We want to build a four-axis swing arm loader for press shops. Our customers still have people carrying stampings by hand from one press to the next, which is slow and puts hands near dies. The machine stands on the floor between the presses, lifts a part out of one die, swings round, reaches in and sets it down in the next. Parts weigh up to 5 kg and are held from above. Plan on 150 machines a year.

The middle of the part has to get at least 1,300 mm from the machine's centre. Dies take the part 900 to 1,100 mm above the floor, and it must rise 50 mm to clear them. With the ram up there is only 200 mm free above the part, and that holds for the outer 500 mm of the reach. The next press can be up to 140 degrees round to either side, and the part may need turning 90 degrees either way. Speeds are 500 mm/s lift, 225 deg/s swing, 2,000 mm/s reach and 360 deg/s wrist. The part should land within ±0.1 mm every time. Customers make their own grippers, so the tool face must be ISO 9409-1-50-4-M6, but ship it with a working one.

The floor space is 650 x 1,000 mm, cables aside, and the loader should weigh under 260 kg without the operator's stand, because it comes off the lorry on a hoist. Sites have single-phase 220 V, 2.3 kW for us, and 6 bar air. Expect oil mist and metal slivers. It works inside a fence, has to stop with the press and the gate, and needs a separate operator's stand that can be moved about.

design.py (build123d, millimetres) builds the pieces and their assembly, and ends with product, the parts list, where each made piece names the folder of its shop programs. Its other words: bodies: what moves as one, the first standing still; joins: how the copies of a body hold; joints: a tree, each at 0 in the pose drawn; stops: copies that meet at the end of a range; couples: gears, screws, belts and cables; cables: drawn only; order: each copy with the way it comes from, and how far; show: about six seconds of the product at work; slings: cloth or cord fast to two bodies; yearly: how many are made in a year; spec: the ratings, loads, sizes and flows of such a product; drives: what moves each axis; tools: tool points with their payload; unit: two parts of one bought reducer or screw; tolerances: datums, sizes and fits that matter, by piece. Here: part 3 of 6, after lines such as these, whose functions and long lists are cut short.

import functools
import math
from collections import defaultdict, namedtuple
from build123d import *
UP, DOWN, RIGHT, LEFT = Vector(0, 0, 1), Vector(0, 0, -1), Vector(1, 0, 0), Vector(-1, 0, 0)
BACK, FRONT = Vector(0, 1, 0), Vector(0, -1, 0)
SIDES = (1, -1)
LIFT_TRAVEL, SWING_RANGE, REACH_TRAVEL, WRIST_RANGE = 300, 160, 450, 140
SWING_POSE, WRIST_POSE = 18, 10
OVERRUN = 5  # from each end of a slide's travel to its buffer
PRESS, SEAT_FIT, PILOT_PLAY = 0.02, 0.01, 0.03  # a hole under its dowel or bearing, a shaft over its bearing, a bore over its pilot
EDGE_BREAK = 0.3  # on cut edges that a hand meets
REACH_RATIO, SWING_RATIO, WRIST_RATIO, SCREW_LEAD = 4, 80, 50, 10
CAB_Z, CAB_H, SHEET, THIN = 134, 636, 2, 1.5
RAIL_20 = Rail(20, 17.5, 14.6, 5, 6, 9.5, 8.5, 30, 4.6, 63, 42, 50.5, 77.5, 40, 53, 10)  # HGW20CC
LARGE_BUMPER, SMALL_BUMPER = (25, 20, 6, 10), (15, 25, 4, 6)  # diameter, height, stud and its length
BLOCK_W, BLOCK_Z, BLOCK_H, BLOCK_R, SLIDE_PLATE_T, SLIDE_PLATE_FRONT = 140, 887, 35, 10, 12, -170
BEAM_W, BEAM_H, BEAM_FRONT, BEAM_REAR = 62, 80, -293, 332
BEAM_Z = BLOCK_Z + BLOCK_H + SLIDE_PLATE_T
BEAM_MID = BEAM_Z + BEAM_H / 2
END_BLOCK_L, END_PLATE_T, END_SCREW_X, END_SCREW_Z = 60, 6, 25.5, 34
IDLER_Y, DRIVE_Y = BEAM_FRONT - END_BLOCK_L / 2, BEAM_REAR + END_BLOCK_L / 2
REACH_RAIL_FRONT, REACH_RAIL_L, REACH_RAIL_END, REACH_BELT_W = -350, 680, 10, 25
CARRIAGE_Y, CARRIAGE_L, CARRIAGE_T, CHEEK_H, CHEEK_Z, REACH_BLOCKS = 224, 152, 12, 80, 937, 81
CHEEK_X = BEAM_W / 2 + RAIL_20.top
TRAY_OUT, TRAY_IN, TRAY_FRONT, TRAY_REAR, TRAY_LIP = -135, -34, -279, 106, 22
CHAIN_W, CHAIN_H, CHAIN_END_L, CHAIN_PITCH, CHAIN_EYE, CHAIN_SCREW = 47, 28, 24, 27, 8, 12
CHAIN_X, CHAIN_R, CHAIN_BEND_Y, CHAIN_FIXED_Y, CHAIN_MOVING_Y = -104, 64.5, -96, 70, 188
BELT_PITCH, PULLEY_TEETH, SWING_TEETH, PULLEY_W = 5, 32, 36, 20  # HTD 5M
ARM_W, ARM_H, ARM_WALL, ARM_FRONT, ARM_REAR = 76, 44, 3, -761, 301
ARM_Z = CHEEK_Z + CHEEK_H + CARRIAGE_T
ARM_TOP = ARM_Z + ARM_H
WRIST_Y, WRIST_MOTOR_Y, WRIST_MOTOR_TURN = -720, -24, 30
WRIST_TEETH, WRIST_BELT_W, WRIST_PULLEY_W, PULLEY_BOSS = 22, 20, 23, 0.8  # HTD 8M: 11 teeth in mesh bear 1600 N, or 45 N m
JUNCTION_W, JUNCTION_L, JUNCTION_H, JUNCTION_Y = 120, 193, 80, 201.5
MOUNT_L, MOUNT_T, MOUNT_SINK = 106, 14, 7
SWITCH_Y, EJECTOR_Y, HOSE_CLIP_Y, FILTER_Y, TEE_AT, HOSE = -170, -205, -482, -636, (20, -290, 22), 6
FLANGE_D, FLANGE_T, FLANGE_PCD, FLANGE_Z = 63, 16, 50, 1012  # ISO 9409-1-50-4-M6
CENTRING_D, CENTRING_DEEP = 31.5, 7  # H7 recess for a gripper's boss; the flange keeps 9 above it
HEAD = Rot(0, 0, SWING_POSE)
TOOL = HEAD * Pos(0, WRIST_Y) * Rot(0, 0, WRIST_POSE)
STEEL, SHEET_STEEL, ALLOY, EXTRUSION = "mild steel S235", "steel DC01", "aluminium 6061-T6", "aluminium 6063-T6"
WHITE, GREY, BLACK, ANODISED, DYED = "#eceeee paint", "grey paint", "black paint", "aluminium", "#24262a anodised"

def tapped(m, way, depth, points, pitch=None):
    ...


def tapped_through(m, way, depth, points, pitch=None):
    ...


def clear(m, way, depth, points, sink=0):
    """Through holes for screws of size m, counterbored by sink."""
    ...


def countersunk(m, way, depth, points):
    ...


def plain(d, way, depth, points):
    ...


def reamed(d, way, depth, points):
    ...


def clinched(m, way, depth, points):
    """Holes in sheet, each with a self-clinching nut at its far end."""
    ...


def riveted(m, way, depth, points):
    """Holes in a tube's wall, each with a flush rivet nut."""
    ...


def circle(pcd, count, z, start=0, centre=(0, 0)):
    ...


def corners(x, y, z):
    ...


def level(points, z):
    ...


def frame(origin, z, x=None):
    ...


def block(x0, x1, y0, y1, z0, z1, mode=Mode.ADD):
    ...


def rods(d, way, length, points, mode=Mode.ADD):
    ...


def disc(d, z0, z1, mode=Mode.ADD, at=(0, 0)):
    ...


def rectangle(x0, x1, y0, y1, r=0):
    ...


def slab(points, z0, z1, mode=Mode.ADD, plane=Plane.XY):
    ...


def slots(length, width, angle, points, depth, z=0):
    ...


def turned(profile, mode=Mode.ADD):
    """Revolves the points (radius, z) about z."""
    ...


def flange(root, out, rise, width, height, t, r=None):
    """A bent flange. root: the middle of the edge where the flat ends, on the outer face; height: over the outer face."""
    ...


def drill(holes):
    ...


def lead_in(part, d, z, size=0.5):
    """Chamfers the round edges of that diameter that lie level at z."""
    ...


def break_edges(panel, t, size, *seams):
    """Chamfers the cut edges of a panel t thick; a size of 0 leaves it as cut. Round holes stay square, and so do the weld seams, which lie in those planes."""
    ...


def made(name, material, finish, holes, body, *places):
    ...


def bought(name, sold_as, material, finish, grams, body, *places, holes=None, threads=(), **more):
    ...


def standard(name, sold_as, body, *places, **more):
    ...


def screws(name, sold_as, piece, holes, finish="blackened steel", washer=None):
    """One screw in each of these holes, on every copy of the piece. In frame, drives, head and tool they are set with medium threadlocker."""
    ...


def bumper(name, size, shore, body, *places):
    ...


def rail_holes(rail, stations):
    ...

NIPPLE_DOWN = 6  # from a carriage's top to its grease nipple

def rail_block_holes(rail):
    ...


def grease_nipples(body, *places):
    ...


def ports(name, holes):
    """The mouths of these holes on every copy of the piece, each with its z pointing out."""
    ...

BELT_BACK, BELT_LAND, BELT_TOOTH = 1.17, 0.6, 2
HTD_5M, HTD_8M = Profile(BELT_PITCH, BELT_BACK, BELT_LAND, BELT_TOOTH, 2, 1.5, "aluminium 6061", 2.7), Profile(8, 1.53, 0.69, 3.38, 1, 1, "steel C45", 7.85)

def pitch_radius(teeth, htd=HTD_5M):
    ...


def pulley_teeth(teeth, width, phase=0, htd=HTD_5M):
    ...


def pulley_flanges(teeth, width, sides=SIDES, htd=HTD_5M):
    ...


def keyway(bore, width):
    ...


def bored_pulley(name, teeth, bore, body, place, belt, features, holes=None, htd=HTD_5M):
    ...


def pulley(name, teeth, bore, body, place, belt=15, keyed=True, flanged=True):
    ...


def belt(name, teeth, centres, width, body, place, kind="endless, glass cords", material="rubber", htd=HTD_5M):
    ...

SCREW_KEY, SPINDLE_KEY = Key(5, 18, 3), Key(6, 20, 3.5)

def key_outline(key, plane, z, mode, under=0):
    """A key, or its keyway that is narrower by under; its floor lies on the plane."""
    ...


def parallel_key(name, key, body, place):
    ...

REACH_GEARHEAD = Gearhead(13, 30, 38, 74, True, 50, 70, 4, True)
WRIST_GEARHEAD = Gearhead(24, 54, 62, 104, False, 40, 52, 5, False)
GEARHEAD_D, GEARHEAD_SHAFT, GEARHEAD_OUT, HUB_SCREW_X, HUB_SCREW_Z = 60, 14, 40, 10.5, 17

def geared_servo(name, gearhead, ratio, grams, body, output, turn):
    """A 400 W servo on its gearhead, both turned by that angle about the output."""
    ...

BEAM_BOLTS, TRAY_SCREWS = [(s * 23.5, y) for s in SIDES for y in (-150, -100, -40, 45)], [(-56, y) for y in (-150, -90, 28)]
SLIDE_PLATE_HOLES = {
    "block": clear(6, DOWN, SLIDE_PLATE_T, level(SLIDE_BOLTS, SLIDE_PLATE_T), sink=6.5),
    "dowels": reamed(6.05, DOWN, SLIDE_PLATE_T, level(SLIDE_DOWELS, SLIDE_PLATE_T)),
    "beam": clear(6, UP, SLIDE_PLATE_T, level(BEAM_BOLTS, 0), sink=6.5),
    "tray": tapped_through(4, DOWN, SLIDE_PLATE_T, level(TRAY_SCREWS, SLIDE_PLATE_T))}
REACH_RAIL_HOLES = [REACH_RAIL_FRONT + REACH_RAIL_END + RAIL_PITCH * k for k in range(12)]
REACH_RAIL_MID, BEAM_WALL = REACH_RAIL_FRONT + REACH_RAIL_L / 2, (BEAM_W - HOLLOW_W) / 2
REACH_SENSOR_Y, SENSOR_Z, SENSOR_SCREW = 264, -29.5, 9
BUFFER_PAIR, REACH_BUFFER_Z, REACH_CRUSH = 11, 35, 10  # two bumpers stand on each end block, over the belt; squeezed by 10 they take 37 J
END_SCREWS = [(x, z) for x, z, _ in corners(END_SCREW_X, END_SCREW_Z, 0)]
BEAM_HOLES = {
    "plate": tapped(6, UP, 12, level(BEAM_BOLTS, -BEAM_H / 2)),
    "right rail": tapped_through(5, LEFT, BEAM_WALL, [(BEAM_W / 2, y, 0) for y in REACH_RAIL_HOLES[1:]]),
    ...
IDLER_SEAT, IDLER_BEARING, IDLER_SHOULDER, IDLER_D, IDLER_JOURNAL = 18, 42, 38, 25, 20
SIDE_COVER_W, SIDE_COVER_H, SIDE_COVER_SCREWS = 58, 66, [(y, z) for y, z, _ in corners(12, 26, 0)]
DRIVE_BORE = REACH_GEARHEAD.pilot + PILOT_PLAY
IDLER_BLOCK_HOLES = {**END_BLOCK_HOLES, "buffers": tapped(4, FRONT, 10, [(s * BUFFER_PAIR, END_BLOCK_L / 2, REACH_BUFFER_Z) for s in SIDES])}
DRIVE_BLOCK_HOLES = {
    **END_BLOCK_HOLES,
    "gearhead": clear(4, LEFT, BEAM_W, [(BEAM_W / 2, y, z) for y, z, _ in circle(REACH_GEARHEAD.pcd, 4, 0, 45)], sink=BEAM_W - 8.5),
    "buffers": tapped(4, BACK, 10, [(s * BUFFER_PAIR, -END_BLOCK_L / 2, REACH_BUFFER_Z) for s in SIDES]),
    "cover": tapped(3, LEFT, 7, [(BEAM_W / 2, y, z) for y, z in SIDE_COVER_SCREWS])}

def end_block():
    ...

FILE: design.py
def bore_mouths(part, d, axis, at, size=0.5):
    chamfer([e for e in part.edges().filter_by(GeomType.CIRCLE) if abs(e.radius - d / 2) < 1e-3 and any(abs(e.arc_center.dot(axis) - a) < 1e-3 for a in at)], size)


def make_idler_block():
    with BuildPart() as housing:
        end_block()
        rods(IDLER_SHOULDER, RIGHT, BEAM_W, [(-BEAM_W / 2, 0, 0)], Mode.SUBTRACT)
        for s in SIDES:
            rods(IDLER_BEARING - PRESS, RIGHT * s, BEAM_W, [(s * IDLER_SEAT, 0, 0)], Mode.SUBTRACT)
        bore_mouths(housing, IDLER_BEARING - PRESS, RIGHT, (BEAM_W / 2, -BEAM_W / 2))
        drill(IDLER_BLOCK_HOLES)
    return housing.part


def make_drive_block():
    with BuildPart() as housing:
        end_block()
        rods(DRIVE_BORE, RIGHT, BEAM_W, [(-BEAM_W / 2, 0, 0)], Mode.SUBTRACT)
        bore_mouths(housing, DRIVE_BORE, RIGHT, (-BEAM_W / 2,))
        drill(DRIVE_BLOCK_HOLES)
    return housing.part


END_PLATE_HOLES = {"ties": clear(5, DOWN, END_PLATE_T, level(END_SCREWS, END_PLATE_T), sink=3.5)}
END_PLATE_OUTLINE = rectangle(-BEAM_W / 2, BEAM_W / 2, -BEAM_H / 2, BEAM_H / 2, 1)


def make_end_plate():
    with BuildPart() as plate:
        slab(END_PLATE_OUTLINE, 0, END_PLATE_T)
        drill(END_PLATE_HOLES)
    return plate.part


SIDE_COVER_HOLES = {"screws": countersunk(3, DOWN, 3, level(SIDE_COVER_SCREWS, 3))}


def make_side_cover():
    with BuildPart() as cover:
        slab(rectangle(-SIDE_COVER_W / 2, SIDE_COVER_W / 2, -SIDE_COVER_H / 2, SIDE_COVER_H / 2, 2), 0, 3)
        drill(SIDE_COVER_HOLES)
    return cover.part


IDLER_END, IDLER_R = IDLER_SEAT + 12, (IDLER_JOURNAL + SEAT_FIT) / 2
IDLER_HALF = [(IDLER_D / 2, IDLER_SEAT - 0.3), (IDLER_D / 2 - 0.3, IDLER_SEAT), (IDLER_R, IDLER_SEAT), (IDLER_R, IDLER_END - 0.5), (IDLER_R - 0.5, IDLER_END)]


def make_idler_shaft():
    half = IDLER_HALF + [(0, IDLER_END)]
    with BuildPart() as shaft:
        turned([(r, -z) for r, z in half[::-1]] + half)
    return shaft.part


STOP_L, STOP_H, STOP_OUT, STOP_PLAY = 30, 42, 47, 0.1
STOP_Y = CARRIAGE_Y - CARRIAGE_L / 2 - REACH_TRAVEL - OVERRUN - 2 * REACH_CRUSH
STOP_SLOT = (RAIL_20.h, RAIL_20.w / 2 + STOP_PLAY)
RAIL_STOP_HOLES = {
    "screw": clear(8, LEFT, STOP_OUT - STOP_SLOT[0], [(STOP_OUT, REACH_RAIL_HOLES[0] - STOP_Y, 0)], sink=11),
    "nipple": plain(9, FRONT, 4.5, [(RAIL_20.top - NIPPLE_DOWN, 0, 0)])}
RAIL_THREAD = {"stop": tapped_through(8, UP, RAIL_20.h - RAIL_20.sink, [(REACH_RAIL_HOLES[0] - REACH_RAIL_MID, 0, 0)])}


def make_rail_stop():
    """Straddles the rail beyond the bumpers' stroke, and keeps the carriages on it; it is screwed down into the first hole."""
    with BuildPart() as stop:
        block(0.5, STOP_OUT, -STOP_L, 0, -STOP_H / 2, STOP_H / 2)
        block(0, STOP_SLOT[0], -STOP_L, 0, -STOP_SLOT[1], STOP_SLOT[1], Mode.SUBTRACT)
        drill(RAIL_STOP_HOLES)
    return stop.part


FLAT_SENSOR_HOLES = {"screws": clear(3, DOWN, 18, [(s * SENSOR_SCREW, 0, 18) for s in SIDES], sink=8)}


def make_flat_sensor():
    with BuildPart() as sensor:
        slab(rectangle(-14, 14, -7.5, 7.5, 1.5), 0, 18)
        drill(FLAT_SENSOR_HOLES)
    return sensor.part


TRAY_HOLES = {
    "plate": clear(4, DOWN, SHEET, level(TRAY_SCREWS, SHEET)),
    "chain": clinched(4, DOWN, SHEET, [(CHAIN_X + s * CHAIN_SCREW, CHAIN_FIXED_Y + CHAIN_END_L / 2, SHEET) for s in SIDES])}


def make_chain_tray(edge=EDGE_BREAK):
    root = TRAY_OUT + 2 * SHEET
    with BuildPart() as tray:
        block(root, TRAY_IN, TRAY_FRONT, TRAY_REAR, 0, SHEET)
        flange((root, (TRAY_FRONT + TRAY_REAR) / 2, 0), LEFT, UP, TRAY_REAR - TRAY_FRONT, TRAY_LIP, SHEET)
        drill(TRAY_HOLES)
        break_edges(tray, SHEET, edge)
    return tray.part


BEAM = HEAD * Pos(0, 0, BEAM_MID)
REACH_BELT = BEAM * frame((0, DRIVE_Y, 0), RIGHT, BACK)
IDLER = BEAM * frame((0, IDLER_Y, 0), RIGHT, FRONT)
REACH_GUIDE = f"profile rail 20 with two flanged carriages, {REACH_RAIL_L} long, 17.8 kN, first hole tapped M8"
made("Slide plate", ALLOY, ANODISED, SLIDE_PLATE_HOLES, "head", HEAD * Pos(0, 0, BEAM_Z - SLIDE_PLATE_T))
made("Beam", EXTRUSION, ANODISED, BEAM_HOLES, "head", BEAM)
made("Idler block", ALLOY, ANODISED, IDLER_BLOCK_HOLES, "head", BEAM * Pos(0, IDLER_Y))
made("Drive block", ALLOY, ANODISED, DRIVE_BLOCK_HOLES, "head", BEAM * Pos(0, DRIVE_Y))
made("End plate", ALLOY, ANODISED, None, "head", *[BEAM * frame((0, y, 0), way, RIGHT) for y, way in ((BEAM_FRONT - END_BLOCK_L, FRONT), (BEAM_REAR + END_BLOCK_L, BACK))])
made("Side cover", ALLOY, ANODISED, None, "head", REACH_BELT * Pos(0, 0, BEAM_W / 2))
made("Idler shaft", "steel C45", "bright steel", None, "reach idler", IDLER)
made("Rail stop", ALLOY, DYED, RAIL_STOP_HOLES, "head", BEAM * Pos(BEAM_W / 2, STOP_Y))
made("Chain tray", SHEET_STEEL, WHITE, TRAY_HOLES, "head", HEAD * Pos(0, 0, BEAM_Z))
bought("Reach rail", REACH_GUIDE, "bearing steel", "ground steel", 1500, "head", *[BEAM * frame((s * BEAM_W / 2, REACH_RAIL_MID, 0), RIGHT * s, BACK) for s in SIDES], holes=RAIL_THREAD)
bought("Reach block", REACH_GUIDE, "bearing steel", "grey steel", 400, "arm", holes=rail_block_holes(RAIL_20),
       *[BEAM * frame((s * BEAM_W / 2, CARRIAGE_Y + k * REACH_BLOCKS / 2, 0), RIGHT * s, BACK * k) for s in SIDES for k in SIDES])
grease_nipples("arm", *ports("Reach block", rail_block_holes(RAIL_20)["nipple"]))
bumper("Reach buffer", SMALL_BUMPER, 95, "head", *ports("Idler block", IDLER_BLOCK_HOLES["buffers"]), *ports("Drive block", DRIVE_BLOCK_HOLES["buffers"]))
bought("Reach sensor", "inductive proximity sensor, block 28 x 15 x 18, 24 V NPN, 5 mm", "PBT", "black plastic", 20, "head",
       BEAM * frame((-BEAM_W / 2, REACH_SENSOR_Y, SENSOR_Z), LEFT, BACK))
IDLER_SEATS = [BEAM * frame((s * IDLER_SEAT, IDLER_Y, 0), RIGHT * s) for s in SIDES]
standard("Idler outer ring", "BEARING 6004", "head", *IDLER_SEATS, finish="blackened steel")
standard("Idler inner ring", "BEARING 6004", "reach idler", *IDLER_SEATS)
screws("Rail stop screw", "ISO4762 M8x35", "Rail stop", RAIL_STOP_HOLES["screw"])
screws("Slide plate screw", "ISO4762 M6x16", "Slide plate", SLIDE_PLATE_HOLES["block"])
screws("Beam screw", "ISO4762 M6x16", "Slide plate", SLIDE_PLATE_HOLES["beam"])
screws("Reach rail screw", "ISO4762 M5x20", "Reach rail", rail_holes(RAIL_20, [y - REACH_RAIL_MID for y in REACH_RAIL_HOLES[1:]]), "zinc steel")
screws("End screw", "ISO4762 M5x75", "End plate", END_PLATE_HOLES["ties"])
screws("Reach gearhead screw", "ISO4762 M4x16", "Drive block", DRIVE_BLOCK_HOLES["gearhead"])
screws("Side cover screw", "ISO10642 M3x8", "Side cover", SIDE_COVER_HOLES["screws"], "zinc steel")
screws("Reach sensor screw", "ISO4762 M3x16", "Reach sensor", FLAT_SENSOR_HOLES["screws"])
screws("Tray screw", "ISO7380 M4x8", "Chain tray", TRAY_HOLES["plate"])
geared_servo("Reach", REACH_GEARHEAD, REACH_RATIO, 1000, "head", REACH_BELT * Pos(0, 0, -BEAM_W / 2), -90)
pulley("Reach pulley", PULLEY_TEETH, GEARHEAD_SHAFT, "reach drive", REACH_BELT, belt=REACH_BELT_W)
pulley("Idler pulley", PULLEY_TEETH, IDLER_D, "reach idler", IDLER, belt=REACH_BELT_W, keyed=False)
belt("Reach belt", PULLEY_TEETH, DRIVE_Y - IDLER_Y, REACH_BELT_W, "head", IDLER * Rot(0, 0, 180), "open, steel cords", "polyurethane")

# ======================================================================== Carriage

CHEEK_SCREWS, CHEEK_DOWELS = (-40, 0, 40), (-52, 52)  # the dowels carry the swing's torque; their holes are reamed through top and cheek together, with the carriage on its rails
CHEEK_HOLES = {
    "blocks": clear(6, LEFT, CARRIAGE_T, [(CARRIAGE_T, k * REACH_BLOCKS / 2 + y, BEAM_MID - CHEEK_Z + z) for k in SIDES for y, z, _ in corners(RAIL_20.along / 2, RAIL_20.across / 2, 0)], sink=6.5),
    "top": tapped(5, DOWN, 11, [(CARRIAGE_T / 2, y, CHEEK_H) for y in CHEEK_SCREWS]),
    "dowels": reamed(6 - PRESS, DOWN, 11, [(CARRIAGE_T / 2, y, CHEEK_H) for y in CHEEK_DOWELS])}


def make_cheek():
    with BuildPart() as cheek:
        block(0, CARRIAGE_T, -CARRIAGE_L / 2, CARRIAGE_L / 2, 0, CHEEK_H)
        drill(CHEEK_HOLES)
    return cheek.part


CLAMP_W, CLAMP_H, CLAMP_BOLT_X, JAW_T = 40, 16.4, 14, 8
CLAMP_Y = [DRIVE_Y - k * BELT_PITCH for k in (26, 16)]  # the first slides in slots; the second is fixed, and meets the rear bumpers
CLAMP_Z, JAW_SCREWS = CHEEK_Z + CHEEK_H - CLAMP_H, corners(15, 14, 0)
CLAMP_SLOTS = [(s * CLAMP_BOLT_X, CLAMP_Y[0] - CARRIAGE_Y) for s in SIDES]
ARM_BOLTS, ARM_DOWELS = [(s * 27, y) for s in SIDES for y in (-58, 0, 58)], [(0, s * 66) for s in SIDES]  # reamed from below through the top and the arm's floor, bolted together on the bench; the two stay a pair
STRIKER_W, STRIKER_L, STRIKER_H, STRIKER_BOLTS, RELIEF_W, RELIEF_DEEP, RELIEF_R = 36, 20, 16, (-12, 12), 44, 2, 4
STRIKER_Y = BEAM_FRONT + SMALL_BUMPER[1] + OVERRUN + REACH_TRAVEL + STRIKER_L / 2 - CARRIAGE_Y
CARRIAGE_RELIEF = rectangle(-RELIEF_W / 2, RELIEF_W / 2, -CARRIAGE_L / 2 - 2 * RELIEF_R, STRIKER_Y + STRIKER_L / 2, RELIEF_R)  # clears the front bumpers, and its end backs the striker
CARRIAGE_HOLES = {
    "cheeks": clear(5, DOWN, CARRIAGE_T, [(s * (CHEEK_X + CARRIAGE_T / 2), y, CARRIAGE_T) for s in SIDES for y in CHEEK_SCREWS], sink=5.5),
    "cheek dowels": reamed(6 - PRESS, DOWN, CARRIAGE_T, [(s * (CHEEK_X + CARRIAGE_T / 2), y, CARRIAGE_T) for s in SIDES for y in CHEEK_DOWELS]),
    "clamp": clear(5, DOWN, CARRIAGE_T, [(s * CLAMP_BOLT_X, CLAMP_Y[1] - CARRIAGE_Y, CARRIAGE_T) for s in SIDES], sink=5.5),
    "striker": clear(5, DOWN, CARRIAGE_T, [(x, STRIKER_Y, CARRIAGE_T) for x in STRIKER_BOLTS], sink=5.5),
    "arm": tapped_through(6, DOWN, CARRIAGE_T, level(ARM_BOLTS, CARRIAGE_T)),
    "arm dowels": reamed(8 - PRESS, UP, CARRIAGE_T, level(ARM_DOWELS, 0))}
CLAMP_PLAY, SLOT_M5, RECESS_M5, RECESS_DEEP = 8, 6, 10, 5.5


def make_carriage_top():
    with BuildPart() as top:
        block(-CHEEK_X - CARRIAGE_T, CHEEK_X + CARRIAGE_T, -CARRIAGE_L / 2, CARRIAGE_L / 2, 0, CARRIAGE_T)
        slab(CARRIAGE_RELIEF, 0, RELIEF_DEEP, Mode.SUBTRACT)
        slots(SLOT_M5 + CLAMP_PLAY, SLOT_M5, 90, CLAMP_SLOTS, CARRIAGE_T)  # belt tension
        slots(RECESS_M5 + CLAMP_PLAY, RECESS_M5, 90, CLAMP_SLOTS, RECESS_DEEP, CARRIAGE_T - RECESS_DEEP)
        drill(CARRIAGE_HOLES)
    return top.part


STRIKER_HOLES = {
    "carriage": tapped_through(5, DOWN, STRIKER_H, [(x, 0, 0) for x in STRIKER_BOLTS]),
    "jack": tapped_through(6, BACK, STRIKER_L, [(0, -STRIKER_L / 2, -STRIKER_H / 2)])}


def make_striker():
    """Meets the front bumpers; its set screw pushes the sliding clamp back, and tensions the belt."""
    with BuildPart() as striker:
        block(-STRIKER_W / 2, STRIKER_W / 2, -STRIKER_L / 2, STRIKER_L / 2, -STRIKER_H, 0)
        drill(STRIKER_HOLES)
    return striker.part


CLAMP_HOLES = {
    "jaw": clear(4, DOWN, CLAMP_H, level(JAW_SCREWS, CLAMP_H), sink=5),
    "carriage": tapped_through(5, DOWN, CLAMP_H, [(s * CLAMP_BOLT_X, 0, CLAMP_H) for s in SIDES])}
JAW_HOLES = {"screws": tapped_through(4, DOWN, JAW_T, level(JAW_SCREWS, 0))}


def make_belt_clamp():
    with BuildPart() as clamp:
        block(-CLAMP_W / 2, CLAMP_W / 2, -CLAMP_W / 2, CLAMP_W / 2, 0, CLAMP_H)
        drill(CLAMP_HOLES)
    return clamp.part


def make_belt_jaw():
    with BuildPart() as jaw:
        block(-CLAMP_W / 2, CLAMP_W / 2, -CLAMP_W / 2, CLAMP_W / 2, -JAW_T, 0)
        with GridLocations(0, BELT_PITCH, 1, CLAMP_W // BELT_PITCH):
            Box(REACH_BELT_W + 0.6, 3.2, 2 * BELT_TOOTH + 0.4, mode=Mode.SUBTRACT)
        drill(JAW_HOLES)
    return jaw.part


CARRIAGE, CLAMPS = HEAD * Pos(0, CARRIAGE_Y, ARM_Z - CARRIAGE_T), [HEAD * Pos(0, y, CLAMP_Z) for y in CLAMP_Y]
made("Cheek", ALLOY, ANODISED, CHEEK_HOLES, "arm", *[HEAD * Pos(s * CHEEK_X, CARRIAGE_Y, CHEEK_Z) * Rot(0, 0, 90 - 90 * s) for s in SIDES])
made("Carriage top", ALLOY, ANODISED, CARRIAGE_HOLES, "arm", CARRIAGE)
made("Striker", STEEL, "blackened steel", STRIKER_HOLES, "arm", CARRIAGE * Pos(0, STRIKER_Y, RELIEF_DEEP))
made("Belt clamp", ALLOY, ANODISED, CLAMP_HOLES, "arm", *CLAMPS)
bought("Belt jaw", f"toothed clamp plate HTD 5M for a {REACH_BELT_W} mm belt", "aluminium 6061", "aluminium", 30, "arm", *[p * Pos(0, 0, -BELT_BACK - BELT_LAND) for p in CLAMPS], holes=JAW_HOLES)
standard("Belt set screw", "ISO4026 M6x20", "arm", CARRIAGE * frame((0, CLAMP_SLOTS[0][1] - CLAMP_W / 2 - 20, RELIEF_DEEP - STRIKER_H / 2), FRONT), finish="blackened steel")
standard("Cheek dowel", "ISO2338 6x20", "arm", *[CARRIAGE * Pos(x, y, -9) for x, y, _ in CARRIAGE_HOLES["cheek dowels"].points])
standard("Arm dowel", "ISO2338 8x16", "arm", *[CARRIAGE * Pos(x, y, RELIEF_DEEP) for x, y in ARM_DOWELS])
screws("Cheek screw", "ISO4762 M6x14", "Cheek", CHEEK_HOLES["blocks"])
screws("Jaw screw", "ISO4762 M4x20", "Belt clamp", CLAMP_HOLES["jaw"])
screws("Striker screw", "ISO4762 M5x16", "Carriage top", CARRIAGE_HOLES["striker"])

for top in (CARRIAGE_HOLES["cheeks"], CARRIAGE_HOLES["clamp"], clear(5, DOWN, CARRIAGE_T, level(CLAMP_SLOTS, CARRIAGE_T), sink=RECESS_DEEP)):
    screws("Carriage screw", "ISO4762 M5x16", "Carriage top", top)

# ======================================================================== Arm

MOUNT_WEB = rectangle(-20, 20, -48, -31, 3)  # reaches down between the belt's runs
OPENING_W, MOUNT_PLAY = 62, 7  # the drive goes in at the front of its slots, where the belt is slack
OPENINGS = [rectangle(-OPENING_W / 2, OPENING_W / 2, WRIST_MOTOR_Y - (OPENING_W + MOUNT_PLAY) / 2, WRIST_MOTOR_Y + (OPENING_W + MOUNT_PLAY) / 2, OPENING_W / 2 - 1),
            rectangle(MOUNT_WEB[0][0] - 1, MOUNT_WEB[1][0] + 1, WRIST_MOTOR_Y + MOUNT_WEB[0][1] - MOUNT_PLAY / 2 - 1, WRIST_MOTOR_Y, 5)]  # in roof and floor
STEM_W, HOUSING_FRONT, HOUSING_REAR, STEM_R = 44, ARM_FRONT - WRIST_Y + 1, 48, 6
ARM_NOTCH = rectangle(-STEM_W / 2 - 0.3, STEM_W / 2 + 0.3, ARM_FRONT - 10, WRIST_Y + HOUSING_REAR + 0.3, STEM_R)  # the housing's foot slides in here
MOUNT_SLOTS, HOUSING_SCREWS, JUNCTION_SCREWS = corners(29, 41, 0), corners(24, 16, 0), corners(27, 55, 0)
TENSION_W, TENSION_T, TENSION_GAP, TENSION_SCREWS = 40, 12, 5, (-13, 13)
TENSION_Y = WRIST_MOTOR_Y - MOUNT_L / 2 - TENSION_GAP - TENSION_T / 2
CLAMP_WAY, CLAMP_WAYS = 10, [(s * CLAMP_BOLT_X, y) for s in SIDES for y in CLAMP_Y]  # with the hood off, a key reaches the belt clamps' screws
CAP_TAB_W, CAP_TAB_L, CAP_SCREW = 12, 16, 9
SWITCH_BRACKET_X, SWITCH_BRACKET_Y, SWITCH_FOOT_SCREWS = -14, -110, [(8, 0), (24, 0)]
EJECTOR_SCREWS, CLIP_SCREW, FILTER_SCREW = [(0, 8), (24, -8)], 13, 15
ARM_HOLES = {
    "carriage": clear(6, UP, ARM_WALL, [(x, CARRIAGE_Y + y, 0) for x, y in ARM_BOLTS]),
    "dowels": reamed(8 - PRESS, UP, ARM_WALL, [(x, CARRIAGE_Y + y, 0) for x, y in ARM_DOWELS]),
    "key ways": plain(12, DOWN, ARM_WALL, [(x, CARRIAGE_Y + y, ARM_H) for x, y in ARM_BOLTS + ARM_DOWELS]),
    "belt gauge": plain(10, UP, ARM_WALL, [(pitch_radius(WRIST_TEETH, HTD_8M) - 1, (WRIST_MOTOR_Y + WRIST_Y) / 2, 0)]),  # plucked here, a run with 750 N rings at 59 Hz
    "clamp ways": plain(CLAMP_WAY, DOWN, ARM_H, level(CLAMP_WAYS, ARM_H)),
    "mount": riveted(5, DOWN, ARM_WALL, [(x, WRIST_MOTOR_Y + y, ARM_H) for x, y, _ in MOUNT_SLOTS] + [(x, TENSION_Y, ARM_H) for x in TENSION_SCREWS]),
    "housing": clear(5, DOWN, ARM_WALL, [(x, WRIST_Y + y, ARM_H) for x, y, _ in HOUSING_SCREWS]),
    "spindle top": plain(22, DOWN, ARM_WALL, [(0, WRIST_Y, ARM_H)]),
    "junction box": riveted(4, DOWN, ARM_WALL, [(x, JUNCTION_Y + y, ARM_H) for x, y, _ in JUNCTION_SCREWS]),
    "fittings": riveted(3, DOWN, ARM_WALL, [(SWITCH_BRACKET_X + x, SWITCH_BRACKET_Y + y, ARM_H) for x, y in SWITCH_FOOT_SCREWS] + [(x, EJECTOR_Y + y, ARM_H) for x, y in EJECTOR_SCREWS]
                        + [(CLIP_SCREW, HOSE_CLIP_Y, ARM_H), (FILTER_SCREW, FILTER_Y, ARM_H)]),
    "caps right": countersunk(3, LEFT, ARM_WALL, [(ARM_W / 2, y, ARM_H / 2) for y in (ARM_FRONT + CAP_SCREW, ARM_REAR - CAP_SCREW)]),
    "caps left": countersunk(3, RIGHT, ARM_WALL, [(-ARM_W / 2, y, ARM_H / 2) for y in (ARM_FRONT + CAP_SCREW, ARM_REAR - CAP_SCREW)])}


def make_arm():
    x, t = ARM_W / 2, ARM_WALL
    with BuildPart() as arm:
        slab(rectangle(-x, x, 0, ARM_H), -ARM_REAR, -ARM_FRONT, plane=Plane.XZ)
        slab(rectangle(t - x, x - t, t, ARM_H - t), -ARM_REAR, -ARM_FRONT, Mode.SUBTRACT, Plane.XZ)
        for opening in OPENINGS:
            slab(opening, 0, ARM_H, Mode.SUBTRACT)
        slab(ARM_NOTCH, 0, t, Mode.SUBTRACT)
        drill(ARM_HOLES)
    return arm.part


CAP_TAB_X = ARM_W / 2 - ARM_WALL - 0.1
CAP_HOLES = {
    "right": clinched(3, LEFT, THIN, [(CAP_TAB_X, 0, THIN + CAP_SCREW)]),
    "left": clinched(3, RIGHT, THIN, [(-CAP_TAB_X, 0, THIN + CAP_SCREW)])}


def make_arm_cap():
    root = CAP_TAB_X - 2 * THIN
    with BuildPart() as cap:
        block(-ARM_W / 2, ARM_W / 2, -ARM_H / 2, ARM_H / 2, 0, THIN)
        for s in SIDES:
            block(s * root, s * ARM_W, -CAP_TAB_W / 2 - THIN, CAP_TAB_W / 2 + THIN, 0, THIN, Mode.SUBTRACT)  # bend relief
            flange((s * root, 0, 0), RIGHT * s, UP, CAP_TAB_W, CAP_TAB_L, THIN)
        drill(CAP_HOLES)
    return cap.part


BEARING_W, UPPER_BORE, LOWER_BORE, SHOULDER_D, SHOULDER_T = 7, 28, 37, 24.5, 2  # a 6902 on a shoulder carries the tool; the 6805 under it floats
HOUSING_W, HOUSING_GAP, WEB_Y, ROOF_T = ARM_W - 2 * ARM_WALL - 0.6, WRIST_PULLEY_W + 2 * PULLEY_BOSS, 31, BEARING_W + SHOULDER_T
HOUSING_H = BEARING_W + HOUSING_GAP + ROOF_T
HOUSING_Z = ARM_TOP - ARM_WALL - HOUSING_H
WRIST_BELT_Z = HOUSING_Z + BEARING_W + HOUSING_GAP / 2

# The drive's pulley is clamped on the gearhead's shaft, and runs in a 6902 of its own below the belt, which takes two thirds of the belt's pull
BUSH_D, BUSH_L, BUSH_HEADS, DRIVE_HUB, DRIVE_HUB_H = 28, 18, 4, 40, 5
JOURNAL_D, JOURNAL_COLLAR, JOURNAL_FLANGE_T, JOURNAL_SPIGOT, JOURNAL_RECESS, JOURNAL_PCD = 15, 19, 3, 4, 16, 38
DRIVE_PULLEY_END = HTD_8M.lip - WRIST_PULLEY_W / 2
DRIVE_PULLEY_HOLES = {"journal": tapped(4, UP, 9, circle(JOURNAL_PCD, 4, DRIVE_PULLEY_END, 45))}
JOURNAL_HOLES = {"screws": countersunk(4, UP, JOURNAL_FLANGE_T, circle(JOURNAL_PCD, 4, -JOURNAL_FLANGE_T, 45))}
JOURNAL_R, JOURNAL_RIM, SPIGOT_R = (JOURNAL_D + SEAT_FIT) / 2, pitch_radius(WRIST_TEETH, HTD_8M) + HTD_8M.rim, (BUSH_D - PILOT_PLAY) / 2
JOURNAL_SEAT = -JOURNAL_FLANGE_T - 1
JOURNAL_END, BEARING_PLATE_T = JOURNAL_SEAT - BEARING_W, 8
JOURNAL_PROFILE = [
    (JOURNAL_R - 0.5, JOURNAL_END), (JOURNAL_R, JOURNAL_END + 0.5), (JOURNAL_R, JOURNAL_SEAT), (JOURNAL_COLLAR / 2, JOURNAL_SEAT), (JOURNAL_COLLAR / 2, -JOURNAL_FLANGE_T), (JOURNAL_RIM, -JOURNAL_FLANGE_T),
    (JOURNAL_RIM, 0), (SPIGOT_R, 0), (SPIGOT_R, JOURNAL_SPIGOT - 0.5), (SPIGOT_R - 0.5, JOURNAL_SPIGOT)]
WEB_H = ARM_TOP - WRIST_BELT_Z - DRIVE_PULLEY_END - JOURNAL_SEAT
WEB_MID = (MOUNT_WEB[0][1] + MOUNT_WEB[2][1]) / 2
WEB_SCREWS, WEB_DOWELS = [(s * 5.5, WEB_MID) for s in SIDES], [(s * 14.5, WEB_MID) for s in SIDES]


def make_wrist_drive_pulley():
    """Has no lower flange: the belt is lifted onto it through the arm's floor, and the journal's flange follows."""
    with BuildPart() as pulley:
        pulley_teeth(WRIST_TEETH, -2 * DRIVE_PULLEY_END, htd=HTD_8M)
        pulley_flanges(WRIST_TEETH, WRIST_PULLEY_W, [1], HTD_8M)
        disc(DRIVE_HUB, 0, WRIST_PULLEY_W / 2 + DRIVE_HUB_H)
        disc(BUSH_D, -WRIST_PULLEY_W, WRIST_PULLEY_W, Mode.SUBTRACT)
        lead_in(pulley, BUSH_D, DRIVE_PULLEY_END)
        drill(DRIVE_PULLEY_HOLES)
    return pulley.part


def make_locking_bush():
    """Its screws draw two slit cones together, which grip shaft and pulley."""
    with BuildPart() as bush:
        disc(BUSH_D, 0, BUSH_L)
        heads = circle((BUSH_D + GEARHEAD_SHAFT) / 2, 5, -BUSH_HEADS, 36)
        rods(6.6, UP, BUSH_HEADS, heads)
        rods(3, UP, 2.5, heads, Mode.SUBTRACT)
        disc(GEARHEAD_SHAFT, 0, BUSH_L, Mode.SUBTRACT)
        block(0, BUSH_D, -0.5, 0.5, 0, BUSH_L, Mode.SUBTRACT)
    return bush.part


def make_pulley_journal():
    with BuildPart() as journal:
        turned([(0, JOURNAL_END), *JOURNAL_PROFILE, (JOURNAL_RECESS / 2, JOURNAL_SPIGOT), (JOURNAL_RECESS / 2, 0), (0, 0)])
        drill(JOURNAL_HOLES)
    return journal.part


MOUNT_OUTLINE = rectangle(-ARM_W / 2, ARM_W / 2, -MOUNT_L / 2, MOUNT_L / 2, 5)
MOUNT_HOLES = {
    "gearhead": clear(5, UP, MOUNT_T - MOUNT_SINK, circle(WRIST_GEARHEAD.pcd, 4, 0, 45 + WRIST_MOTOR_TURN)),
    "plate": tapped(5, UP, 15, level(WEB_SCREWS, -WEB_H)),
    "dowels": reamed(4 - PRESS, UP, 10, level(WEB_DOWELS, -WEB_H))}
MOUNT_RECESS, MOUNT_BORE = GEARHEAD_D + 0.5, WRIST_GEARHEAD.pilot + PILOT_PLAY


def make_wrist_mount():
    with BuildPart() as mount:
        slab(MOUNT_OUTLINE, 0, MOUNT_T)
        slab(MOUNT_WEB, -WEB_H, 0)
        disc(MOUNT_RECESS, MOUNT_T - MOUNT_SINK, MOUNT_T, Mode.SUBTRACT)
        disc(MOUNT_BORE, 0, MOUNT_T, Mode.SUBTRACT)
        lead_in(mount, MOUNT_RECESS, MOUNT_T)
        slots(SLOT_M5 + MOUNT_PLAY, SLOT_M5, 90, MOUNT_SLOTS, MOUNT_T)  # belt tension
        drill(MOUNT_HOLES)
    return mount.part


OUTBOARD_BORE = UPPER_BORE + 0.05  # the outer ring finds the shaft's axis in a film of retaining compound
BEARING_PLATE_HOLES = {
    "screws": clear(5, UP, BEARING_PLATE_T, level(WEB_SCREWS, -BEARING_PLATE_T)),
    "dowels": reamed(4.02, UP, BEARING_PLATE_T, level(WEB_DOWELS, -BEARING_PLATE_T))}


def make_bearing_plate():
    """Hangs under the mount's web, and closes the opening in the arm's floor."""
    with BuildPart() as plate:
        disc(OPENING_W - 2, -BEARING_PLATE_T, 0)
        slab([*MOUNT_WEB[:2], (MOUNT_WEB[1][0], 0), (MOUNT_WEB[0][0], 0)], -BEARING_PLATE_T, 0)
        disc(OUTBOARD_BORE, -BEARING_PLATE_T, 0, Mode.SUBTRACT)
        lead_in(plate, OUTBOARD_BORE, 0)
        drill(BEARING_PLATE_HOLES)
    return plate.part


TENSION_HOLES = {
    "arm": clear(5, DOWN, MOUNT_T, [(x, 0, MOUNT_T) for x in TENSION_SCREWS]),
    "jack": tapped_through(5, BACK, TENSION_T, [(0, -TENSION_T / 2, MOUNT_T / 2)])}


def make_tension_block():
    """Its screw pushes the mount back until each run of the belt has 750 N."""
    with BuildPart() as bar:
        block(-TENSION_W / 2, TENSION_W / 2, -TENSION_T / 2, TENSION_T / 2, 0, MOUNT_T)
        drill(TENSION_HOLES)
    return bar.part


HOUSING_ROOF, HOUSING_STEM = rectangle(-HOUSING_W / 2, HOUSING_W / 2, HOUSING_FRONT, HOUSING_REAR), rectangle(-STEM_W / 2, STEM_W / 2, HOUSING_FRONT, HOUSING_REAR, STEM_R)
ZERO_PIN = (0, -FLANGE_PCD / 2)  # a 6 mm pin through tool, flange and housing finds the wrist's zero again
HOUSING_HOLES = {"arm": tapped_through(5, DOWN, ROOF_T, level(HOUSING_SCREWS, HOUSING_H)), "zero": reamed(6.05, UP, BEARING_W, [(*ZERO_PIN, 0)])}


def make_wrist_housing():
    """Open at the front and the sides, with its web between the belt's runs: out of the arm, the endless belt slips on and off over the flange."""
    with BuildPart() as housing:
        slab(HOUSING_ROOF, HOUSING_H - ROOF_T, HOUSING_H)
        slab(HOUSING_STEM, 0, HOUSING_H - ROOF_T)
        block(-STEM_W, STEM_W, HOUSING_FRONT, WEB_Y, BEARING_W, HOUSING_H - ROOF_T, Mode.SUBTRACT)
        disc(SHOULDER_D, 0, HOUSING_H, Mode.SUBTRACT)
        disc(LOWER_BORE - PRESS, 0, BEARING_W, Mode.SUBTRACT)
        disc(UPPER_BORE - PRESS, HOUSING_H - BEARING_W, HOUSING_H, Mode.SUBTRACT)
        lead_in(housing, LOWER_BORE - PRESS, 0)
        lead_in(housing, UPPER_BORE - PRESS, HOUSING_H)
        drill(HOUSING_HOLES)
    return housing.part


SPINDLE_SEAT, SPINDLE_JOURNAL, SPINDLE_D, SPINDLE_NECK = HOUSING_Z - FLANGE_Z, 25, 22, 28.5
PULLEY_FIT = 0.03  # the pulley is pressed on, and its seat alone holds 70 N m or more without play; the key backs it up
KEY_Z, SPINDLE_STEP, SPINDLE_TOP = WRIST_BELT_Z - FLANGE_Z, SPINDLE_SEAT + BEARING_W - 0.3, SPINDLE_SEAT + HOUSING_H - 0.5
PULLEY_TOP, UPPER_SEAT = KEY_Z + WRIST_PULLEY_W / 2, SPINDLE_SEAT + HOUSING_H - BEARING_W
LOWER_R, PULLEY_R, UPPER_R = (SPINDLE_JOURNAL + SEAT_FIT) / 2, (SPINDLE_D + PULLEY_FIT) / 2, JOURNAL_R
SPINDLE_PROFILE = [
    (FLANGE_D / 2 - 0.5, 0), (FLANGE_D / 2, 0.5), (FLANGE_D / 2, FLANGE_T - 0.5), (FLANGE_D / 2 - 0.5, FLANGE_T), (SPINDLE_NECK / 2, FLANGE_T), (SPINDLE_NECK / 2, SPINDLE_SEAT),
    (LOWER_R, SPINDLE_SEAT), (LOWER_R, SPINDLE_STEP - 0.5), (LOWER_R - 0.5, SPINDLE_STEP), (PULLEY_R, SPINDLE_STEP), (PULLEY_R, PULLEY_TOP - 0.5), (PULLEY_R - 0.5, PULLEY_TOP),
    (JOURNAL_COLLAR / 2, PULLEY_TOP), (JOURNAL_COLLAR / 2, UPPER_SEAT), (UPPER_R, UPPER_SEAT), (UPPER_R, SPINDLE_TOP - 0.5), (UPPER_R - 0.5, SPINDLE_TOP)]
TOOL_DOWEL = (0, FLANGE_PCD / 2)
SPINDLE_HOLES = {
    "tool": tapped_through(6, UP, FLANGE_T, circle(FLANGE_PCD, 4, 0, 45)),
    "dowel": reamed(6 - PRESS, UP, FLANGE_T, [(*TOOL_DOWEL, 0)]),
    "zero": reamed(6.05, UP, FLANGE_T, [(*ZERO_PIN, 0)]),
    "end": tapped(6, DOWN, 12, [(0, 0, SPINDLE_TOP)])}


def make_wrist_spindle():
    with BuildPart() as spindle:
        turned([(0, 0), *SPINDLE_PROFILE, (0, SPINDLE_TOP)])
        disc(CENTRING_D, 0, CENTRING_DEEP, Mode.SUBTRACT)
        lead_in(spindle, CENTRING_D, 0)
        key_outline(SPINDLE_KEY, Plane.XZ.offset(SPINDLE_D / 2 - SPINDLE_KEY.deep), KEY_Z, Mode.SUBTRACT, PRESS)
        drill(SPINDLE_HOLES)
    return spindle.part


def make_spindle_pulley():
    with BuildPart() as pulley:
        pulley_teeth(WRIST_TEETH, WRIST_PULLEY_W, -WRIST_POSE, HTD_8M)
        pulley_flanges(WRIST_TEETH, WRIST_PULLEY_W, htd=HTD_8M)
        disc(SPINDLE_NECK, -WRIST_PULLEY_W / 2 - PULLEY_BOSS, 0)  # stands on the lower bearing's inner ring
        disc(SPINDLE_D, -WRIST_PULLEY_W, WRIST_PULLEY_W, Mode.SUBTRACT)
        keyway(SPINDLE_D, WRIST_PULLEY_W)
    return pulley.part


ARM = HEAD * Pos(0, 0, ARM_TOP)
WRIST_BELT = HEAD * frame((0, WRIST_MOTOR_Y, WRIST_BELT_Z), UP, FRONT)
JOURNAL, WEB_END = WRIST_BELT * Pos(0, 0, DRIVE_PULLEY_END), ARM * Pos(0, WRIST_MOTOR_Y, -WEB_H)
WRIST_SEATS = [TOOL * Pos(0, 0, z) for z in (HOUSING_Z, HOUSING_Z + HOUSING_H - BEARING_W)]
made("Arm", EXTRUSION, WHITE, ARM_HOLES, "arm", HEAD * Pos(0, 0, ARM_Z))
made("Arm cap", SHEET_STEEL, WHITE, CAP_HOLES, "arm", *[HEAD * frame((0, y, ARM_Z + ARM_H / 2), way, RIGHT) for y, way in ((ARM_FRONT - THIN, BACK), (ARM_REAR + THIN, FRONT))])
made("Wrist mount", ALLOY, DYED, MOUNT_HOLES, "arm", ARM * Pos(0, WRIST_MOTOR_Y))
made("Bearing plate", ALLOY, ANODISED, None, "arm", WEB_END)
made("Pulley journal", "steel C45", "bright steel", None, "wrist drive", JOURNAL)
made("Tension block", ALLOY, DYED, TENSION_HOLES, "arm", ARM * Pos(0, TENSION_Y))
made("Wrist housing", ALLOY, ANODISED, HOUSING_HOLES, "arm", HEAD * Pos(0, WRIST_Y, HOUSING_Z))
made("Wrist spindle", "steel C45", "bright steel", SPINDLE_HOLES, "tool", TOOL * Pos(0, 0, FLANGE_Z))
parallel_key("Spindle key", SPINDLE_KEY, "tool", TOOL * Pos(0, SPINDLE_KEY.deep - SPINDLE_D / 2, FLANGE_Z + KEY_Z))
for which, size, body, seat in zip(("Lower", "Upper", "Outboard"), ("6805", "6902", "6902"), ("tool", "tool", "wrist drive"), (*WRIST_SEATS, JOURNAL * Pos(0, 0, JOURNAL_END))):
    standard(f"{which} outer ring", f"BEARING {size}", "arm", seat)
    standard(f"{which} inner ring", f"BEARING {size}", body, seat)
standard("Web dowel", "ISO2338 4x16", "arm", *[WEB_END * frame((x, y, 8), DOWN) for x, y in WEB_DOWELS])
bought("Spindle washer", "large washer ISO 7093 M6, 18 x 1.6", "steel", "zinc steel", 3, "tool", TOOL * Pos(0, 0, ARM_TOP - ARM_WALL))
standard("Spindle screw", "ISO7380 M6x12", "tool", TOOL * Pos(0, 0, ARM_TOP - ARM_WALL + 1.6), finish="zinc steel")
screws("Arm screw", "ISO4762 M6x14", "Arm", clear(6, DOWN, ARM_WALL, level(ARM_HOLES["carriage"].points, ARM_WALL)))
screws("Housing screw", "ISO4762 M5x10", "Arm", ARM_HOLES["housing"])
screws("Cap screw", "ISO10642 M3x8", "Arm", ARM_HOLES["caps right"], "zinc steel")
screws("Cap screw", "ISO10642 M3x8", "Arm", ARM_HOLES["caps left"], "zinc steel")
screws("Mount screw", "ISO4762 M5x25", "Wrist mount", clear(5, DOWN, MOUNT_T, level(MOUNT_SLOTS, MOUNT_T)), washer="Mount washer")
screws("Tension block screw", "ISO4762 M5x25", "Tension block", TENSION_HOLES["arm"])
standard("Jack screw", "ISO4762 M5x20", "arm", ARM * frame((0, WRIST_MOTOR_Y - MOUNT_L / 2 - 20, MOUNT_T / 2), FRONT), finish="blackened steel")
screws("Journal screw", "ISO10642 M4x10", "Pulley journal", JOURNAL_HOLES["screws"])
screws("Bearing plate screw", "ISO7380 M5x20", "Bearing plate", BEARING_PLATE_HOLES["screws"])
screws("Wrist gearhead screw", "ISO4762 M5x14", "Wrist mount", MOUNT_HOLES["gearhead"])
geared_servo("Wrist", WRIST_GEARHEAD, WRIST_RATIO, 1300, "arm", ARM * frame((0, WRIST_MOTOR_Y, MOUNT_T - MOUNT_SINK), DOWN, FRONT), 180 - WRIST_MOTOR_TURN)
bored_pulley("Wrist drive pulley", WRIST_TEETH, BUSH_D, "wrist drive", WRIST_BELT, WRIST_BELT_W, f", one flange, four M4 on {JOURNAL_PCD}", DRIVE_PULLEY_HOLES, HTD_8M)
bought("Locking bush", f"keyless shaft clamp, locking bush {GEARHEAD_SHAFT} x {BUSH_D} x {BUSH_L}, 65 N m", "steel C45", "bright steel", 70, "wrist drive", JOURNAL * Pos(0, 0, JOURNAL_SPIGOT + BUSH_HEADS + 1))
bored_pulley("Spindle pulley", WRIST_TEETH, SPINDLE_D, "tool", TOOL * frame((0, 0, WRIST_BELT_Z), UP, FRONT), WRIST_BELT_W, " H6, keyway", htd=HTD_8M)
belt("Wrist belt", WRIST_TEETH, WRIST_MOTOR_Y - WRIST_Y, WRIST_BELT_W, "arm", WRIST_BELT, "endless, steel cords", "polyurethane", HTD_8M)

# ======================================================================== Junction box, outer chain and vacuum

JUNCTION_X, JUNCTION_TAB, JUNCTION_LIP = JUNCTION_W / 2 - THIN, 16, 18
HOOD_SCREWS = [(s * (JUNCTION_L / 2 - 10), z) for s in SIDES for z in (12, JUNCTION_H - 12)]
BRACKET_Y, BRACKET_L, BRACKET_OUT, BRACKET_SCREW_Z = CHAIN_MOVING_Y, 55, -130, 10
BRACKET_SCREWS = [BRACKET_Y + s * 16 for s in SIDES]
GROMMET_HOLE, FRONT_GROMMET, SIDE_GROMMET = 25, (0, 60), (48, 29)
HOOD_NOTCH_W, BRACKET_NOTCH_H, LEFT_HOOD_SCREW = GROMMET_HOLE + 6, 23, [(-JUNCTION_W / 2, JUNCTION_L / 2 - 10, 12)]
JUNCTION_TERMINAL_SCREWS, ARM_STUD_AT = [(30, y) for y in (-30, 30)], (0, -20)
JUNCTION_HOLES = {
    "arm": clear(4, DOWN, THIN, level(JUNCTION_SCREWS, THIN)),
    "clamp ways": plain(CLAMP_WAY, DOWN, THIN, [(x, y - JUNCTION_Y, THIN) for x, y in CLAMP_WAYS]),
    "arm's earth": plain(40, DOWN, THIN, [(*ARM_STUD_AT, THIN)]),
    "hood": clinched(3, LEFT, THIN, [(JUNCTION_X, y, z) for y, z in HOOD_SCREWS]),
    "hood left": clinched(3, RIGHT, THIN, [(x + THIN, y, z) for x, y, z in LEFT_HOOD_SCREW]),
    "harness": plain(GROMMET_HOLE, RIGHT, THIN, [(-JUNCTION_X, *SIDE_GROMMET)]),
    "bracket": clinched(3, RIGHT, THIN, [(-JUNCTION_X, y - JUNCTION_Y, BRACKET_SCREW_Z) for y in BRACKET_SCREWS]),
    "terminals": clinched(3, DOWN, THIN, [(x + 16, y, THIN) for x, y in JUNCTION_TERMINAL_SCREWS]),
    "cables": plain(GROMMET_HOLE, BACK, THIN, [(FRONT_GROMMET[0], -JUNCTION_L / 2, FRONT_GROMMET[1])])}


def make_junction_box():
    x, y = JUNCTION_X - 2 * THIN, JUNCTION_L / 2 - 2 * THIN
    with BuildPart() as box:
        block(-x, x, -y, y, 0, THIN)
        flange((-x, BRACKET_Y - JUNCTION_Y, 0), LEFT, UP, BRACKET_L, JUNCTION_LIP, THIN)
        flange((-x, SIDE_GROMMET[0], 0), LEFT, UP, HOOD_NOTCH_W + 10, SIDE_GROMMET[1] + HOOD_NOTCH_W / 2 + 5, THIN)
        for k in SIDES:
            flange((0, k * y, 0), BACK * k, UP, 2 * x, JUNCTION_H - THIN - 0.2, THIN)
            for s in SIDES:
                flange((s * x, k * JUNCTION_L / 2, JUNCTION_H / 2), RIGHT * s, FRONT * k, JUNCTION_H - 8, JUNCTION_TAB, THIN)
        drill(JUNCTION_HOLES)
    return box.part


HOOD_HOLES = {
    "screws": clear(3, LEFT, THIN, [(JUNCTION_W / 2, y, z) for y, z in HOOD_SCREWS]),
    "left": clear(3, RIGHT, THIN, LEFT_HOOD_SCREW)}


def make_junction_hood():
    """The harness and the chain's bracket are fast to the box; the hood is notched for both, and lifts off alone."""
    x = JUNCTION_W / 2 - 2 * THIN
    with BuildPart() as hood:
        block(-x, x, -JUNCTION_L / 2, JUNCTION_L / 2, JUNCTION_H - THIN, JUNCTION_H)
        for s in SIDES:
            flange((s * x, 0, JUNCTION_H), RIGHT * s, DOWN, JUNCTION_L, JUNCTION_H, THIN)
        for y, width, height, r in ((SIDE_GROMMET[0], HOOD_NOTCH_W, SIDE_GROMMET[1] + HOOD_NOTCH_W / 2, 15), (BRACKET_Y - JUNCTION_Y, BRACKET_L + 2, BRACKET_NOTCH_H, 1)):
            slab(rectangle(y - width / 2, y + width / 2, -height, height, r), -JUNCTION_W, -JUNCTION_X, Mode.SUBTRACT, Plane.YZ)
        drill(HOOD_HOLES)
    return hood.part


CHAIN_Z = BEAM_Z + SHEET + CHAIN_H / 2 + CHAIN_R
BRACKET_TOP = CHAIN_Z + CHAIN_R + CHAIN_H / 2 + SHEET - ARM_TOP
CHAIN_BRACKET_HOLES = {
    "box": clear(3, RIGHT, SHEET, [(-JUNCTION_X - SHEET, y, BRACKET_SCREW_Z) for y in BRACKET_SCREWS]),
    "chain": clinched(4, UP, SHEET, [(CHAIN_X + s * CHAIN_SCREW, CHAIN_MOVING_Y + CHAIN_END_L / 2, BRACKET_TOP - SHEET) for s in SIDES])}


def make_chain_bracket():
    root = -JUNCTION_X - 2 * SHEET
    with BuildPart() as bracket:
        block(BRACKET_OUT, root, BRACKET_Y - BRACKET_L / 2, BRACKET_Y + BRACKET_L / 2, BRACKET_TOP - SHEET, BRACKET_TOP)
        flange((root, BRACKET_Y, BRACKET_TOP), RIGHT, DOWN, BRACKET_L, BRACKET_TOP - 2, SHEET)
        drill(CHAIN_BRACKET_HOLES)
    return bracket.part


def make_grommet(hole, panel):
    r = hole / 2
    with BuildPart() as grommet:
        turned([(r - 2, -2), (r + 2.5, -2, 1), (r + 2.5, 0), (r, 0), (r, panel), (r + 2.5, panel), (r + 2.5, panel + 2, 1), (r - 2, panel + 2)])
    return grommet.part


STRIP_HOLES = {"screws": clear(3, DOWN, 6, [(0, y, 6) for x, y in JUNCTION_TERMINAL_SCREWS])}


def make_terminal_strip():
    with BuildPart() as strip:
        block(-9, 9, -35, 35, 0, 6)
        block(-9, 9, -25, 25, 0, 16)
        rods(4, DOWN, 4, [(x, 8 * k - 20, 16) for x in (-4, 4) for k in range(6)], Mode.SUBTRACT)
        drill(STRIP_HOLES)
    return strip.part


SWITCH, SWITCH_Z, SWITCH_POST_W, SWITCH_POST_H, SWITCH_FOOT = 30, 51, 26, 76, 32
SWITCH_SCREWS = [(SWITCH_Y - SWITCH_BRACKET_Y + s * 10, SWITCH_Z + s * 10) for s in SIDES]
SWITCH_BRACKET_HOLES = {
    "foot": clear(3, DOWN, SHEET, level(SWITCH_FOOT_SCREWS, SHEET)),
    "switch": clear(3, LEFT, SHEET, [(SHEET, y, z) for y, z in SWITCH_SCREWS]),
    "port": plain(14, LEFT, SHEET, [(SHEET, SWITCH_Y - SWITCH_BRACKET_Y, SWITCH_Z)])}
SWITCH_HOLES = {"back": tapped_through(3, LEFT, 7, [(0, s * 10, s * 10) for s in SIDES])}


def make_switch_bracket():
    with BuildPart() as bracket:
        block(2 * SHEET, SWITCH_FOOT, -SWITCH_POST_W / 2, SWITCH_POST_W / 2, 0, SHEET)
        flange((2 * SHEET, 0, 0), LEFT, UP, SWITCH_POST_W, SWITCH_POST_H, SHEET)
        block(0, SHEET, SWITCH_Y - SWITCH_BRACKET_Y - SWITCH / 2, 0, SWITCH_Z - SWITCH / 2, SWITCH_Z + SWITCH / 2)
        drill(SWITCH_BRACKET_HOLES)
    return bracket.part


def make_vacuum_switch():
    a = SWITCH / 2
    with BuildPart() as switch:
        slab(rectangle(-a, a, -a, a, 2), -27, 0, plane=Plane.YZ)
        rods(12, RIGHT, 22, [(0, 0, 0)])  # port with its push-in fitting
        rods(6, LEFT, 8, [(22, 0, 0)], Mode.SUBTRACT)
        drill(SWITCH_HOLES)
    return switch.part


def make_switch_display():
    with BuildPart() as display:
        slab(rectangle(-13, 13, -13, 13, 1), -28, -27, plane=Plane.YZ)
    return display.part


EJECTOR_H = 22
EJECTOR_HOLES = {"screws": clear(3, DOWN, EJECTOR_H, level(EJECTOR_SCREWS, EJECTOR_H), sink=6)}


def make_ejector():
    with BuildPart() as body:
        slab(rectangle(-8, 32, -13, 13, 2), 0, EJECTOR_H)
        rods(12, FRONT, 24, [(12, 0, EJECTOR_H / 2)])  # vacuum port
        rods(6, BACK, 8, [(12, -24, EJECTOR_H / 2)], Mode.SUBTRACT)
        drill(EJECTOR_HOLES)
    return body.part


def make_ejector_inlet():
    with BuildPart() as elbow:
        rods(13, LEFT, 42, [(-8, 0, EJECTOR_H / 2)])
        rods(12, BACK, 24, [(-43, 0, EJECTOR_H / 2)])
        rods(6, FRONT, 8, [(-43, 24, EJECTOR_H / 2)], Mode.SUBTRACT)
    return elbow.part


def make_ejector_valve():
    with BuildPart() as valve:
        slab(rectangle(32, 95, -10, 10, 1.5), 0.5, EJECTOR_H)
    return valve.part


def make_ejector_silencer():
    with BuildPart() as silencer:
        rods(21, RIGHT, 55, [(95, 0, EJECTOR_H / 2)])
        fillet(silencer.edges().sort_by(Axis.X)[-1], 3)
    return silencer.part


BRANCH = (UP + BACK).normalized()


def make_tee():
    with BuildPart() as tee:
        rods(13, BACK, 44, [(0, -22, 0)])
        rods(11, BRANCH, 28, [(0, 0, 0)])
        rods(HOSE + 0.1, BACK, 44, [(0, -22, 0)], Mode.SUBTRACT)
        rods(HOSE - 0.1, BRANCH, 28, [(0, 0, 0)], Mode.SUBTRACT)
    return tee.part
